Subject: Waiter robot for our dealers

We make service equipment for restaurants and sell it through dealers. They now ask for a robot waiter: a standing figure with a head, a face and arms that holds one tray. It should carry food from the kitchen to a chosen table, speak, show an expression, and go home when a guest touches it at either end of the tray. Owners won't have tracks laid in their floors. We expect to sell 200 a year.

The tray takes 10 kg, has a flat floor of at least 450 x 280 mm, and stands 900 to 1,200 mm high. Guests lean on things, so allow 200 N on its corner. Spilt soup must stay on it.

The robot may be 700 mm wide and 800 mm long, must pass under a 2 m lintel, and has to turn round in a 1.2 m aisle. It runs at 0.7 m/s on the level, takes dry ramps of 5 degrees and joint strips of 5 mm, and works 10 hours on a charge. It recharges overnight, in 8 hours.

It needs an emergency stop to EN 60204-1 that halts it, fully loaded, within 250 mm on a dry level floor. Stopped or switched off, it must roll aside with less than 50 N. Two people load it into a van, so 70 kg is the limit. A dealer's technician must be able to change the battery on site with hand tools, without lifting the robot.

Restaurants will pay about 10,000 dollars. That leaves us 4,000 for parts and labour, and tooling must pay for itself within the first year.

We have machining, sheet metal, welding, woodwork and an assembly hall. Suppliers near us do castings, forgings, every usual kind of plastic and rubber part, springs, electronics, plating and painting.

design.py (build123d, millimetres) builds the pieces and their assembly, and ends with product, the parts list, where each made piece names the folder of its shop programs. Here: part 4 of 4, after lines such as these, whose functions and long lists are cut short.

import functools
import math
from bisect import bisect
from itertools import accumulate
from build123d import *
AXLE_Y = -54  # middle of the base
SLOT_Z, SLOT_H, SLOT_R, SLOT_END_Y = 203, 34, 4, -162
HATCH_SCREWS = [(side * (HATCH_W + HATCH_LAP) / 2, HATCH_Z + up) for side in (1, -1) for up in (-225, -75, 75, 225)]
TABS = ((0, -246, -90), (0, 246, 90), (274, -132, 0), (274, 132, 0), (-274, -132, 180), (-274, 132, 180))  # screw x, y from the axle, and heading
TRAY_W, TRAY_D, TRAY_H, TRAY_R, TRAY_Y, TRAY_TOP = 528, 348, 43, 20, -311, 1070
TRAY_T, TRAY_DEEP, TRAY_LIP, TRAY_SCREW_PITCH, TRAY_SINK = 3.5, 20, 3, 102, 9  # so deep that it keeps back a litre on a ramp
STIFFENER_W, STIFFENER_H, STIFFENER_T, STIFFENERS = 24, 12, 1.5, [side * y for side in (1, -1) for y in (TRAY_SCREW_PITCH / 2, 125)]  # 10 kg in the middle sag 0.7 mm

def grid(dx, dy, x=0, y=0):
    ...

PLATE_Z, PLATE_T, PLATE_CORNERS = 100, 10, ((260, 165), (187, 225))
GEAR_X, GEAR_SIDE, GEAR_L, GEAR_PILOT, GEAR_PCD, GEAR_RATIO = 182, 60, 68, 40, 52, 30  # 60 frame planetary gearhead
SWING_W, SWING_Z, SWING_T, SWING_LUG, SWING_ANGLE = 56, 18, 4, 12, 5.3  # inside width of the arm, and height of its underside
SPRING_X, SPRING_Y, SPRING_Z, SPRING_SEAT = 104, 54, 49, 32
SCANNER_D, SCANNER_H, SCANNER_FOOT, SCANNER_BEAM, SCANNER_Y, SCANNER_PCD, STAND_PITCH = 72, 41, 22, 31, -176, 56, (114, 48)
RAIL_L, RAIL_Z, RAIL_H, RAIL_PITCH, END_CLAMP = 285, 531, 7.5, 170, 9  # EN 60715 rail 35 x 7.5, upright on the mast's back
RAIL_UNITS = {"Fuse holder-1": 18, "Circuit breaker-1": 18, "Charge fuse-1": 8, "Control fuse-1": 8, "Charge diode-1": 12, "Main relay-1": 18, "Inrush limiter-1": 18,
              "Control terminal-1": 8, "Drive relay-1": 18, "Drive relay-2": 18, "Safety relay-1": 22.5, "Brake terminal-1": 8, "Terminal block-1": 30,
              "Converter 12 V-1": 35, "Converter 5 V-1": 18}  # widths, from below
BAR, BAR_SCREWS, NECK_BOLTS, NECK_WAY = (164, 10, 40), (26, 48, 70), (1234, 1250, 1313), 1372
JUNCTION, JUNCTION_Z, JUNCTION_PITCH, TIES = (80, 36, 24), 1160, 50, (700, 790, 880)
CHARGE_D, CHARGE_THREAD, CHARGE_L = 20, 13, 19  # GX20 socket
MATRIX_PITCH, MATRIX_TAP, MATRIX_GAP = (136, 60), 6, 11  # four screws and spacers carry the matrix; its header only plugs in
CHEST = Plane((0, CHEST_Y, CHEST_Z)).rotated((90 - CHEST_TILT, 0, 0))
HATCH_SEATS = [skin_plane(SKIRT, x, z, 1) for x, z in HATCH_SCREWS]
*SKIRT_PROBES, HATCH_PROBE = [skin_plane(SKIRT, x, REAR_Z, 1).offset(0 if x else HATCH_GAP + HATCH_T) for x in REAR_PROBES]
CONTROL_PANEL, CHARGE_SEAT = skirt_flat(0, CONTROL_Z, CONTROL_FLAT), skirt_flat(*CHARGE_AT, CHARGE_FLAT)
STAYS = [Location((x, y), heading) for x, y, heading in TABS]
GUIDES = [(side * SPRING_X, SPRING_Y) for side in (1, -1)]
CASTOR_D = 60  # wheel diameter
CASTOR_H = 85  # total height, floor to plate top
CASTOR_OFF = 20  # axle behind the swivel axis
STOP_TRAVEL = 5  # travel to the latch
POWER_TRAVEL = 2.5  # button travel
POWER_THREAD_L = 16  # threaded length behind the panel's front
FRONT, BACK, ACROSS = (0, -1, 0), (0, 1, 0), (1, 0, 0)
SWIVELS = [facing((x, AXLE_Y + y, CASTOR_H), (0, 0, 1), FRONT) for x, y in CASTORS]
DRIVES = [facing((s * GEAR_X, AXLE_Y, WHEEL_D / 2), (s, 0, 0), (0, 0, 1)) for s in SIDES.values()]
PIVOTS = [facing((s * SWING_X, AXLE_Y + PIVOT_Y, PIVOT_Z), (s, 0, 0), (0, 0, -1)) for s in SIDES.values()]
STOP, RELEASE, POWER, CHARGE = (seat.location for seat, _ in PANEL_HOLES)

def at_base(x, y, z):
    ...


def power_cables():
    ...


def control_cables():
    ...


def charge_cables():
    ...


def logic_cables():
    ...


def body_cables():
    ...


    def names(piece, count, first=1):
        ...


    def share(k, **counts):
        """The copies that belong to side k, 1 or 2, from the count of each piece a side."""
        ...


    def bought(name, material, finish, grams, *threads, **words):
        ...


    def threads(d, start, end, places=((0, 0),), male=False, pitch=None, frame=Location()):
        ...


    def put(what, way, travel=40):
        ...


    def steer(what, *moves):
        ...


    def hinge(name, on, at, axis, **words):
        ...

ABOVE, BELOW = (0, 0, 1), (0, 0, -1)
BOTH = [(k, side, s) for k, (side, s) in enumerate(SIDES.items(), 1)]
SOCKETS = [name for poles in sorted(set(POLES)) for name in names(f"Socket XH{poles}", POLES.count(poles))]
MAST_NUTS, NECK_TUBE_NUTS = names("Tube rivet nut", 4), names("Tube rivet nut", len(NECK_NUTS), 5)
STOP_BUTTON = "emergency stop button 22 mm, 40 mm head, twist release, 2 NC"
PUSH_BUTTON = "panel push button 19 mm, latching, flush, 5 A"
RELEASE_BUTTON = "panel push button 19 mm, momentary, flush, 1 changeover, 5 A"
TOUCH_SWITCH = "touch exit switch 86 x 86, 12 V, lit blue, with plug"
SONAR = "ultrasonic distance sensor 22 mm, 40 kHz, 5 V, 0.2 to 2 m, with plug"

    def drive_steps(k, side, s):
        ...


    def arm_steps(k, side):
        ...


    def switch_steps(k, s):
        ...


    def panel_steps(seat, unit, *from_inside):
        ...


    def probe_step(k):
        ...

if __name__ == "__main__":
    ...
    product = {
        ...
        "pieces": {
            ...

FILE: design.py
            "Stop button": bought(STOP_BUTTON, "PA6", "yellow plastic", 14, threads(22, -13, -0.5, male=True, pitch=1.5)),
            "Stop head": bought(STOP_BUTTON, "PA6", "red plastic", 14),
            "Stop nut": bought(STOP_BUTTON, "PA6", "grey plastic", 4, threads(22, -8, -2, pitch=1.5)),
            "Stop contacts": bought(STOP_BUTTON, "PA6", "grey plastic", 28),
            **{name: piece for use, unit in (("Power", PUSH_BUTTON), ("Release", RELEASE_BUTTON)) for name, piece in (
                (f"{use} switch", bought(unit, "stainless steel 304", "stainless steel", 21.6, threads(19, 0, -POWER_THREAD_L, male=True, pitch=1))),
                (f"{use} button", bought(unit, "stainless steel 304", "stainless steel", 3.6)),
                (f"{use} switch nut", bought(unit, "nickel brass", "nickel", 4.2, threads(19, -2, -5, pitch=1))))},
            "Charge socket": bought("GX20 panel socket, front mounted, 4 pins, 10 A", "zinc", "nickel", 19, threads(CHARGE_D, -CHARGE_THREAD, 0, male=True, pitch=1)),
            "Charge socket nut": bought("panel nut M20 x 1", "brass", "nickel", 2.4, threads(CHARGE_D, 0, 2.5, pitch=1)),
            "Speaker": bought("full-range loudspeaker 52 x 52, 4 ohm, 3 W", "zinc steel", "black paint", 70),
            "Microphone": bought("electret microphone 9.7 x 4.5", "aluminium", "aluminium", 1),
            "Touch switch": bought(TOUCH_SWITCH, "aluminium", "aluminium", 140),
            "Touch plug": bought(TOUCH_SWITCH, "PA6", "black plastic", 2),
            "Touch face": bought("snap-on cover 83 x 83, sold with the 86 type wall plate", "PC", "black plastic", 10),
            "Ultrasonic probe": bought(SONAR, "ABS", "white plastic", 15),
            "Probe plug": bought(SONAR, "PA6", "black plastic", 2),
            "LED matrix": bought("red LED dot matrix 32 x 16, pitch 4.75, with shift drivers, pin header and four M3 inserts, 5 V 3 W", "epoxy", "red plastic", 110,
                                 threads(3, 0, MATRIX_TAP, grid(*MATRIX_PITCH))),
        },
        "bodies": {
            "frame": ["Bottom plate-1"],
            **{f"{side} suspension": [f"{side.title()} swing arm-1", *share(k, Pivot_pin=1, Pin_clip=1, Gearhead=1, Gearhead_bearing=2, Gearhead_screw=4, Motor_stator=1, Motor_brake=1, Encoder=1, Motor_screw=4)] for k, side, _ in BOTH},
            **{f"{side} wheel": share(k, Gearhead_output=1, Key=1, Wheel_hub=1, Shaft_washer=1, Shaft_screw=1, Wheel_rim=1, Tyre=1, Wheel_screw=4) for k, side, _ in BOTH},
            **{f"{side} rotor": share(k, Motor_rotor=1, Gearhead_input=1, Collar_screw=1) for k, side, _ in BOTH},
            **{f"castor {k} swivel": [f"Castor fork-{k}"] for k in range(1, 5)},
            **{f"castor {k} wheel": [f"Castor wheel-{k}"] for k in range(1, 5)},
            "scanner": ["Scanner rotor-1"],
            "stop": ["Stop head-1"],
            "power": ["Power button-1"],
            "release": ["Release button-1"],
        },
        "joins": [
            *[[a, b, "weld"] for a, b in (("Foot rail-1", "Foot beam-1"), ("Foot rail-2", "Foot beam-1"), ("Mast-1", "Foot beam-1"), ("Waist plate-1", "Mast-1"),  # MIG, in a jig
                                          ("Shoulder bar-1", "Mast-1"), ("Back pad-1", "Mast-1"), ("Head flange-1", "Neck tube-1"))],
            *[[name, f"Arm core-{k}", "weld"] for k, *_ in BOTH for name in share(k, Shoulder_stub=1, Tray_pad=2)],
            *[[f"Cap tab-{k}", f"Shoulder stub-{k}", "weld"] for k, *_ in BOTH],
            *[[name, f"Pivot block-{k}", "press"] for k, *_ in BOTH for name in share(k, Pivot_bush=2)],
            *[[f"Gearhead input-{k}", f"Motor rotor-{k}", "clamp"] for k, *_ in BOTH],
            *[[f"Buffer-{k}", "Bottom plate-1", "glue"] for k, *_ in BOTH],
            *[[name, "Mounting rail-1", "snap"] for name in RAIL_UNITS], *[[name, "Mounting rail-1", "clamp"] for name in names("End clamp", 2)],
            *[[f"Deck grommet-{k}", deck, "snap"] for k, deck in enumerate(("Middle deck-1", "Middle deck-1", "Top deck-1"), 1)],
            *[[f"Wrist grommet-{k}", f"Left arm half-{k}", "snap"] for k, *_ in BOTH], ["Waist grommet-1", "Waist plate-1", "snap"],
            *[[name, "Middle deck-1", "press"] for name in names("Deck nut", 8)], *[[name, "Top deck-1", "press"] for name in names("Deck nut", 4, 9)],
            *[[name, f"Switch plate-{k}", "press"] for k, *_ in BOTH for name in share(k, Switch_nut=2)],
            *[[f"Touch face-{k}", f"Touch switch-{k}", "snap"] for k, *_ in BOTH],
            *[join for k, (grommet, wall) in enumerate((("Skirt grommet-1", "Skirt-1"), ("Skirt grommet-2", "Skirt-1"), ("Hatch grommet-1", "Hatch-1")), 2)
              for join in ([grommet, wall, "snap"], [f"Ultrasonic probe-{k}", grommet, "press"])],
            *[[name, "Mast-1", "tie"] for name in names("Cable tie", len(TIES))],
            *[[name, wall, "crimp"] for wall, nuts in (("Skirt-1", names("Hatch rivet nut", len(HATCH_SCREWS))), ("Mast-1", MAST_NUTS), ("Neck tube-1", NECK_TUBE_NUTS)) for name in nuts],
            *[[name, f"Left arm half-{k}", "glue"] for k, *_ in BOTH for name in share(k, Right_arm_half=1, Tray_pad=2)],
            *[[spine, name, "glue"] for k, *_ in BOTH for spine in share(k, Inner_spine=1, Outer_spine=1) for name in share(k, Arm_core=1, Left_arm_half=1, Right_arm_half=1)],
            *[[f"Ear ring-{k}", other, "glue"] for k, *_ in BOTH for other in ("Head-1", f"Ear cap-{k}")],
            *[[f"{name}-1", "Torso-1", "glue"] for name in ("Left shield seat", "Right shield seat", "Collar lining")],
            *[[f"{side.title()} shoulder cap-1", f"Cap tab-{k}", "glue"] for k, side, _ in BOTH],
            *[[name, f"{side.title()} shield seat-1", "glue"] for k, side, _ in BOTH for name in share(k, Magnet=2)],
            *[[name, "Battery cover-1", "glue"] for name in names("Battery pad", 3)], ["Battery pad-4", "Battery keeper-1", "glue"],
            # Four magnets hold the shield's 3 N with about 45 N; a suction cup on the panel pulls it off.
            ["Shield ring-1", "Chest shield-1", "glue"], *[["Shield ring-1", name, "magnet"] for name in names("Magnet", 4)],
            ["Visor-1", "Head-1", "glue"],  # on removable tape, so that a suction cup opens the way to the face board
            *[[name, "Main board-1", "solder"] for name in SOCKETS], ["Face socket-1", "Face board-1", "solder"], ["Matrix socket-1", "Face board-1", "solder"],
            ["Recess panel-1", "Chest shield-1", "glue"], ["Rest pin-1", "Neck tube-1", "press"],
            ["Tray band-1", "Tray-1", "glue"], *[[name, "Tray-1", "glue"] for name in names("Tray stiffener", len(STIFFENERS))],
            ["Probe holder-1", "Tray band-1", "glue"], ["Ultrasonic probe-1", "Probe holder-1", "glue"], ["Microphone-1", "Collar lining-1", "glue"],
        ],

        "joints": [
            # A wheel drops below the castors in a dip, and by 8 mm at the foot of a 5 degree ramp.
            *[hinge(f"{side} suspension", "frame", PIVOTS[k - 1].position, ACROSS, range=[-SWING_ANGLE, SWING_ANGLE]) for k, side, _ in BOTH],
            *[hinge(f"{side} wheel", f"{side} suspension", DRIVES[k - 1].position, ACROSS) for k, side, _ in BOTH],
            *[hinge(f"{side} rotor", f"{side} suspension", (DRIVES[k - 1] * Pos(0, 0, -GEAR_L)).position, ACROSS) for k, side, _ in BOTH],
            *[hinge(f"castor {k} swivel", "frame", place.position, ABOVE) for k, place in enumerate(SWIVELS, 1)],
            *[hinge(f"castor {k} wheel", f"castor {k} swivel", (place * Pos(-CASTOR_OFF, 0, CASTOR_D / 2 - CASTOR_H)).position, ACROSS) for k, place in enumerate(SWIVELS, 1)],
            hinge("scanner", "frame", (0, AXLE_Y + SCANNER_Y, SLOT_Z), ABOVE),
            *[{"name": name, "type": "slide", "on": "frame", "moves": name, "at": list(place.position), "axis": list(-CONTROL_PANEL.z_dir), "range": [0, travel]}
              for name, place, travel in (("stop", STOP, STOP_TRAVEL), ("power", POWER, POWER_TRAVEL), ("release", RELEASE, POWER_TRAVEL))],
        ],
        "stops": [{"joint": f"{side} suspension", "at": way * SWING_ANGLE, "between": [f"{side.title()} swing arm-1", f"{piece}-{k}"]} for k, side, _ in BOTH for way, piece in ((-1, "Guide screw"), (1, "Buffer"))],
        "springs": [{"copy": f"Spring-{k}", "from": [f"{side} suspension", list(at_base(*GUIDES[k - 1], SPRING_Z))], "to": ["frame", list(at_base(*GUIDES[k - 1], PLATE_Z))]} for k, side, _ in BOTH],
        "couples": [{"follows": f"{side} rotor", "drive": f"{side} wheel", "ratio": GEAR_RATIO, "between": [f"Gearhead input-{k}", f"Gearhead output-{k}"], "unit": True} for k, side, _ in BOTH],
        # 0.32 N m x 30 x 0.75 gives 7 N m; 3000 rpm / 30 is 600 degrees a second, or 0.84 m/s on the 160 wheel.
        # Loaded (73 kg), 5 degrees of ramp pull with 62 N and take 3 N m a wheel. The drivers change speed at 0.5 m/s2, 1.5 N m a wheel; empty, the front castors would lift at 1.8.
        # It runs at 0.7 m/s, at 0.5 in the wet-floor setting, and at 0.4 where the gyro finds a ramp. A quick stop by the motors, 105 N, takes 0.5 s and 195 mm on the level, 0.7 s and 150 mm down the ramp.
        # The brakes give 180 N at the floor, three times the ramp's pull. Each tyre presses with 103 N, so in braking both slip at 105 N on a dry floor (friction 0.7) and 68 N on a wet one (0.4):
        # no stop lifts the rear castors, which takes 162 N, or 140 N with the load 100 forward. Forward they pull 226 N; the castors take a step of 7 with 213 N, loaded and from rest.
        "drives": [*[{"joint": f"{side} wheel", "by": [f"Motor stator-{k}", f"Motor rotor-{k}"], "rated": 7, "peak": 14, "speed": 600, "brake": True} for k, side, _ in BOTH],
                   {"joint": "scanner", "by": ["Scanner base-1", "Scanner rotor-1"], "rated": 0.005, "peak": 0.01, "speed": 3600, "brake": False}],
        "rolls": {"along": FRONT, "wheels": [*[[f"{side} wheel", f"Tyre-{k}"] for k, side, _ in BOTH], *[[f"castor {k} wheel", f"Castor wheel-{k}"] for k in range(1, 5)]]},
        "tools": [{"on": "Tray-1", "at": [0, TRAY_Y, TRAY_TOP - TRAY_DEEP], "payload_kg": 10}],
        "carries": [{"on": ["Tray-1"], "newtons": 100}],
        # Rails
        #   24 V battery, 30 Ah, 30 A: XT60 plug, fuse 30 A (4 mm2), breaker C20, main relay, terminal block (2.5 mm2). 720 Wh at 61 W last 11.2 h with the reserve kept.
        #   24 V drives, 20 A peak: terminal block, inrush limiter, two drive relays in series, both servo drivers (2.5 mm2; each is set to 5 A, and 10 A peak).
        #   24 V control, 2 A: breaker, control fuse (1 mm2), power switch, control terminal; 0.8 A. Orange wires take it on to the main relay's coil and to the safety relay's
        #     contacts, which feed the drive relays' coils and the brakes, 0.6 A; their black wires return to the terminal block. The main board feeds only the safety relay's own 83 mA,
        #     which return by a black link from the 12 V converter's output minus to the terminal block. The rail follows the pack from 21 to 29.4 V, so the relays are battery types.
        #   24 V charge, 5 A: charge socket, blocking diode, charge fuse 8 A (1 mm2), breaker. The diode leaves the socket's pins dead.
        #   12 V, 2.5 A converter: computer 1.3 A; touch switches through the main board.
        #   5 V, 3 A converter: main board, and through it receiver, four probes and face, 1 A. Scanner and amplifier take 5 V from the computer's USB.
        #     It is set to 5.2 V, which leaves the face 4.8 V behind fuse and leads (AWG 24) with all its dots lit.
        #   The main board has a resettable fuse in each of its three supplies.
        # Each motor: its servo driver, orange cable. Each encoder and its Hall sensors: the same driver, grey cable. Each brake: both poles of the brake terminal, blue cable.
        # Stop, category 1 of EN 60204-1: each NC contact of the button is one channel of the safety relay. Its instant contacts open the drivers' quick-stop inputs, yellow leads;
        # 0.8 s later its delayed ones drop the drive relays and the brakes. It starts only when the drive relays' mirror contacts show that both have opened.
        # The main board switches it on, and keeps it off until a restart, while the robot waits, and while the charger's plug bridges pins 3 and 4 of its socket.
        # Release: while its button is held, the brake terminal changes over from the safety relay to the control fuse, also when stopped or switched off, and 25 N roll the robot.
        # The robot parks with a twentieth of its charge left, which holds the brakes open for 3.6 h; the charger feeds them too.
        # Up the mast to the junction block: grey 7 for face, touch switches and tray probe; black 5 for speaker and microphone. The three rear probes have white leads to the main board.
        "cables": power_cables() + control_cables() + charge_cables() + logic_cables() + body_cables(),
        "order": [
            {"put": ["Bottom plate-1"]},
            put(names("Castor block", 4), BELOW), *[put(share(k, Castor_plate=1, Castor_fork=1, Castor_wheel=1), BELOW) for k in range(1, 5)],
            put(names("Castor screw", 16), BELOW, 110), put(names("Buffer", 2), BELOW),
            put(names("Side foot", 2), BELOW), put(names("Foot screw", 4), BELOW, 110),
            put(names("Wheel guard", 2), ABOVE, 100), put(names("Guard screw", 4), ABOVE),
            {"group": "cover", "steps": [{"put": ["Battery cover-1"]}, put(names("Battery pad", 3), BELOW, 120)]},
            put(names("Housing standoff", 4), ABOVE), put("Battery tray-1", ABOVE), put("@cover", ABOVE, 150), put(names("Housing screw", 4), ABOVE, 150),
            {"group": "scanner", "steps": [{"put": ["Scanner bracket-1"]}, put(["Scanner base-1", "Scanner rotor-1"], ABOVE), put(names("Scanner screw", 4), BELOW, 80)]},
            put("@scanner", ABOVE), put(names("Stand screw", 4), ABOVE),
            put(names("Lower pillar", 4), ABOVE), put(names("Pillar screw", 4), BELOW), put(names("Pillar stud", 4), ABOVE),
            {"group": "middle deck", "steps": [{"put": ["Middle deck-1"]}, put(names("Deck nut", 8), BELOW), put(names("Deck grommet", 2), ABOVE),
                                               put(names("Servo driver", 2), ABOVE), put(names("Driver screw", 8), ABOVE)]},
            put("@middle deck", ABOVE, 60), put(names("Upper pillar", 4), ABOVE),
            *[step for k, side, s in BOTH for step in (
                {"group": f"{side} support", "steps": [{"put": [f"Pivot block-{k}"]}, put(f"Pivot bush-{2 * k - 1}", (s, 0, 0)), put(f"Pivot bush-{2 * k}", (-s, 0, 0)),
                                                       put(f"Pivot strap-{k}", ABOVE), put(share(k, Block_screw=2), ABOVE)]},
                {"group": f"{side} drive", "steps": drive_steps(k, side, s)}, put(f"@{side} drive", BELOW, 180),
                put(share(k, Strap_screw=2, Guide_screw=1), BELOW, 120))],
            {"group": "main board", "steps": [{"put": ["Main board-1"]}, put(SOCKETS, ABOVE)]},
            {"group": "top deck", "steps": [{"put": ["Top deck-1"]}, put(names("Deck nut", 4, 9), BELOW), put("Deck grommet-3", ABOVE), put("Computer-1", ABOVE), put(names("Computer screw", 4), ABOVE),
                                            put(names("Board standoff", 4), ABOVE), put("@main board", ABOVE), put(names("Board screw", 4), ABOVE),
                                            put(["Receiver-1", "Amplifier-1"], ABOVE), put(names("Module screw", 4), ABOVE)]},
            put("@top deck", ABOVE),
            {"group": "mast", "steps": [{"put": ["Foot beam-1"]}, put("Foot rail-1", ACROSS), put("Foot rail-2", (-1, 0, 0)), put("Mast-1", ABOVE), put("Waist plate-1", ABOVE, 400), put("Shoulder bar-1", FRONT),
                                        put("Back pad-1", BACK), put(MAST_NUTS[:2], FRONT), put(MAST_NUTS[2:], BACK), put("Waist grommet-1", ABOVE)]},
            put("@mast", ABOVE, 60), put(names("Mast screw", 4), ABOVE, 70),
            put("Mounting rail-1", BACK), put(names("Rail screw", 2), BACK), steer(["End clamp-1"], (0, 0, RAIL_L), (0, 70, 0)), *[put(name, BACK, 70) for name in RAIL_UNITS], put("End clamp-2", ABOVE),
            {"put": names("Cable tie", len(TIES)), "in_place": "tied"},
            {"group": "skirt", "steps": [{"put": ["Skirt-1"]}, *[put(f"Hatch rivet nut-{k}", seat.z_dir) for k, seat in enumerate(HATCH_SEATS, 1)],
                                         *[put(f"Skirt grommet-{k}", seat.z_dir) for k, seat in enumerate(SKIRT_PROBES, 1)], probe_step(2), probe_step(3),
                                         *panel_steps(CONTROL_PANEL, ["Stop button-1", "Stop head-1"], "Stop nut-1", "Stop contacts-1"),
                                         *panel_steps(CONTROL_PANEL, ["Release switch-1", "Release button-1"], "Release switch nut-1"),
                                         *panel_steps(CONTROL_PANEL, ["Power switch-1", "Power button-1"], "Power switch nut-1"), *panel_steps(CHARGE_SEAT, "Charge socket-1", "Charge socket nut-1"),
                                         *[steer([f"Hem pin-{k}"], place.x_axis.direction * -30, (0, 0, -60)) for k, place in enumerate(STAYS, 1)], put(names("Hem screw", len(TABS)), BELOW)]},
            put("@skirt", ABOVE, 1350),
            *[steer([f"Skirt bracket-{k}"], place.x_axis.direction * -18, (0, 0, -110)) for k, place in enumerate(STAYS, 1)], put(names("Bracket screw", 12), BELOW, 110),
            put("Belt-1", ABOVE, 400), put(names("Waist spacer", 4), ABOVE, 70),
            {"group": "torso", "steps": [{"put": ["Torso-1"]}, *[steer([f"{side.title()} shield seat-1"], CHEST.z_dir * -8, (-s * 85, 0, 0), CHEST.z_dir * 80) for _, side, s in BOTH],
                                         put(names("Magnet", 4), CHEST.z_dir, 60)]},
            put("@torso", ABOVE, 330), put(names("Waist washer", 4), ABOVE, 180), put(names("Disc spring", 4), ABOVE, 180), put(names("Waist screw", 4), ABOVE, 180),
            *[steer([name], (35, 0, 0), (0, -40, 0), (0, 0, 240)) for name in names("Back spacer", 2)],
            put(names("Back washer", 2), BACK), put(names("Disc spring", 2, 5), BACK), put(names("Back screw", 2), BACK, 80),
            {"group": "speaker", "steps": [{"put": ["Speaker bracket-1"]}, put("Speaker-1", ABOVE), put(names("Speaker screw", 4), ABOVE)]},
            put("Junction block-1", FRONT, 160), put(names("Junction screw", 2), FRONT, 160),
            put("@speaker", ABOVE, 200), put(names("Shelf screw", 2), FRONT, 160), put("Collar lining-1", ABOVE, 100), put("Microphone-1", ABOVE, 100),
            {"group": "neck tube", "steps": [{"put": ["Neck tube-1"]}, put("Head flange-1", ABOVE, 210), put(NECK_TUBE_NUTS, FRONT), put("Rest pin-1", BACK, 50), put("Neck grommet-1", (-1, 0, 0))]},
            {"group": "face", "steps": [{"put": ["Face board-1"]}, put("Face socket-1", BACK), put("Matrix socket-1", FRONT), put(names("Matrix spacer", 4), FRONT), put("LED matrix-1", FRONT),
                                        put(names("Matrix screw", 4), BACK)]},
            {"group": "head", "steps": [{"put": ["Head-1"]}, steer(["Head clamp-1"], (0, 0, 140), (0, -200, 0)), put("Neck-1", BELOW), put("@neck tube", BELOW, 280), put(names("Head screw", 4), BELOW, 100),
                                        put("Face bracket-1", FRONT, 160), put(names("Face screw", 2), FRONT, 160), put(names("Board standoff", 4, 5), FRONT, 100),
                                        put("@face", FRONT, 100), put(names("Board screw", 4, 5), FRONT, 100), put("Visor-1", FRONT, 100),
                                        *[put(f"{piece}-{k}", (s, 0, 0)) for k, _, s in BOTH for piece in ("Ear ring", "Ear cap")]]},
            put("@head", ABOVE, 280), put(names("Neck screw", len(NECK_BOLTS)), FRONT, 200),
            *[step for k, side, s in BOTH for step in ({"group": f"{side} arm", "steps": arm_steps(k, side)}, put(f"@{side} arm", (s, 0, 0), 200), put(share(k, Shoulder_bolt=3), FRONT, 160))],
            {"group": "tray", "steps": [{"put": ["Tray-1"]}, put(names("Tray stiffener", len(STIFFENERS)), BELOW), put("Tray band-1", ABOVE), put("Probe holder-1", FRONT), probe_step(1)]},
            *[step for k, side, s in BOTH for step in ({"group": f"{side} bearer", "steps": switch_steps(k, s)}, put(f"@{side} bearer", ABOVE, 100))],
            put("@tray", ABOVE), put(names("Tray screw", 4), ABOVE),
            {"group": "shield", "steps": [{"put": ["Chest shield-1"]}, put("Shield ring-1", -CHEST.z_dir), put("Recess panel-1", CHEST.z_dir)]}, put("@shield", CHEST.z_dir, 60),
            {"group": "keeper", "steps": [{"put": ["Battery keeper-1"]}, put("Battery pad-4", FRONT)]},
            put(["Battery-1", "Battery plug-1"], BACK, 220), put("@keeper", BACK, 100), put(names("Keeper screw", 2), BACK, 100),
            {"group": "hatch", "steps": [{"put": ["Hatch-1"]}, put("Hatch grommet-1", HATCH_PROBE.z_dir), probe_step(4)]},
            put("@hatch", BACK, 60), *[put(f"Hatch {piece}-{k}", seat.z_dir) for k, seat in enumerate(HATCH_SEATS, 1) for piece in ("washer", "screw")],
        ],
        "show": [{"light": True, "move": {"scanner": 720}, "seconds": 1}, {"light": True, "move": {"roll": 700, "scanner": 2160}, "seconds": 2.2},
                 {"light": True, "move": {"scanner": 2880}, "seconds": 1}, {"light": True, "move": {"roll": 0, "scanner": 4320}, "seconds": 2.2}],
        "spec": {"size": [650, 700, 1750], "grams": 63200, "volts": 24, "watts": 61, "run_hours": 11},
    }
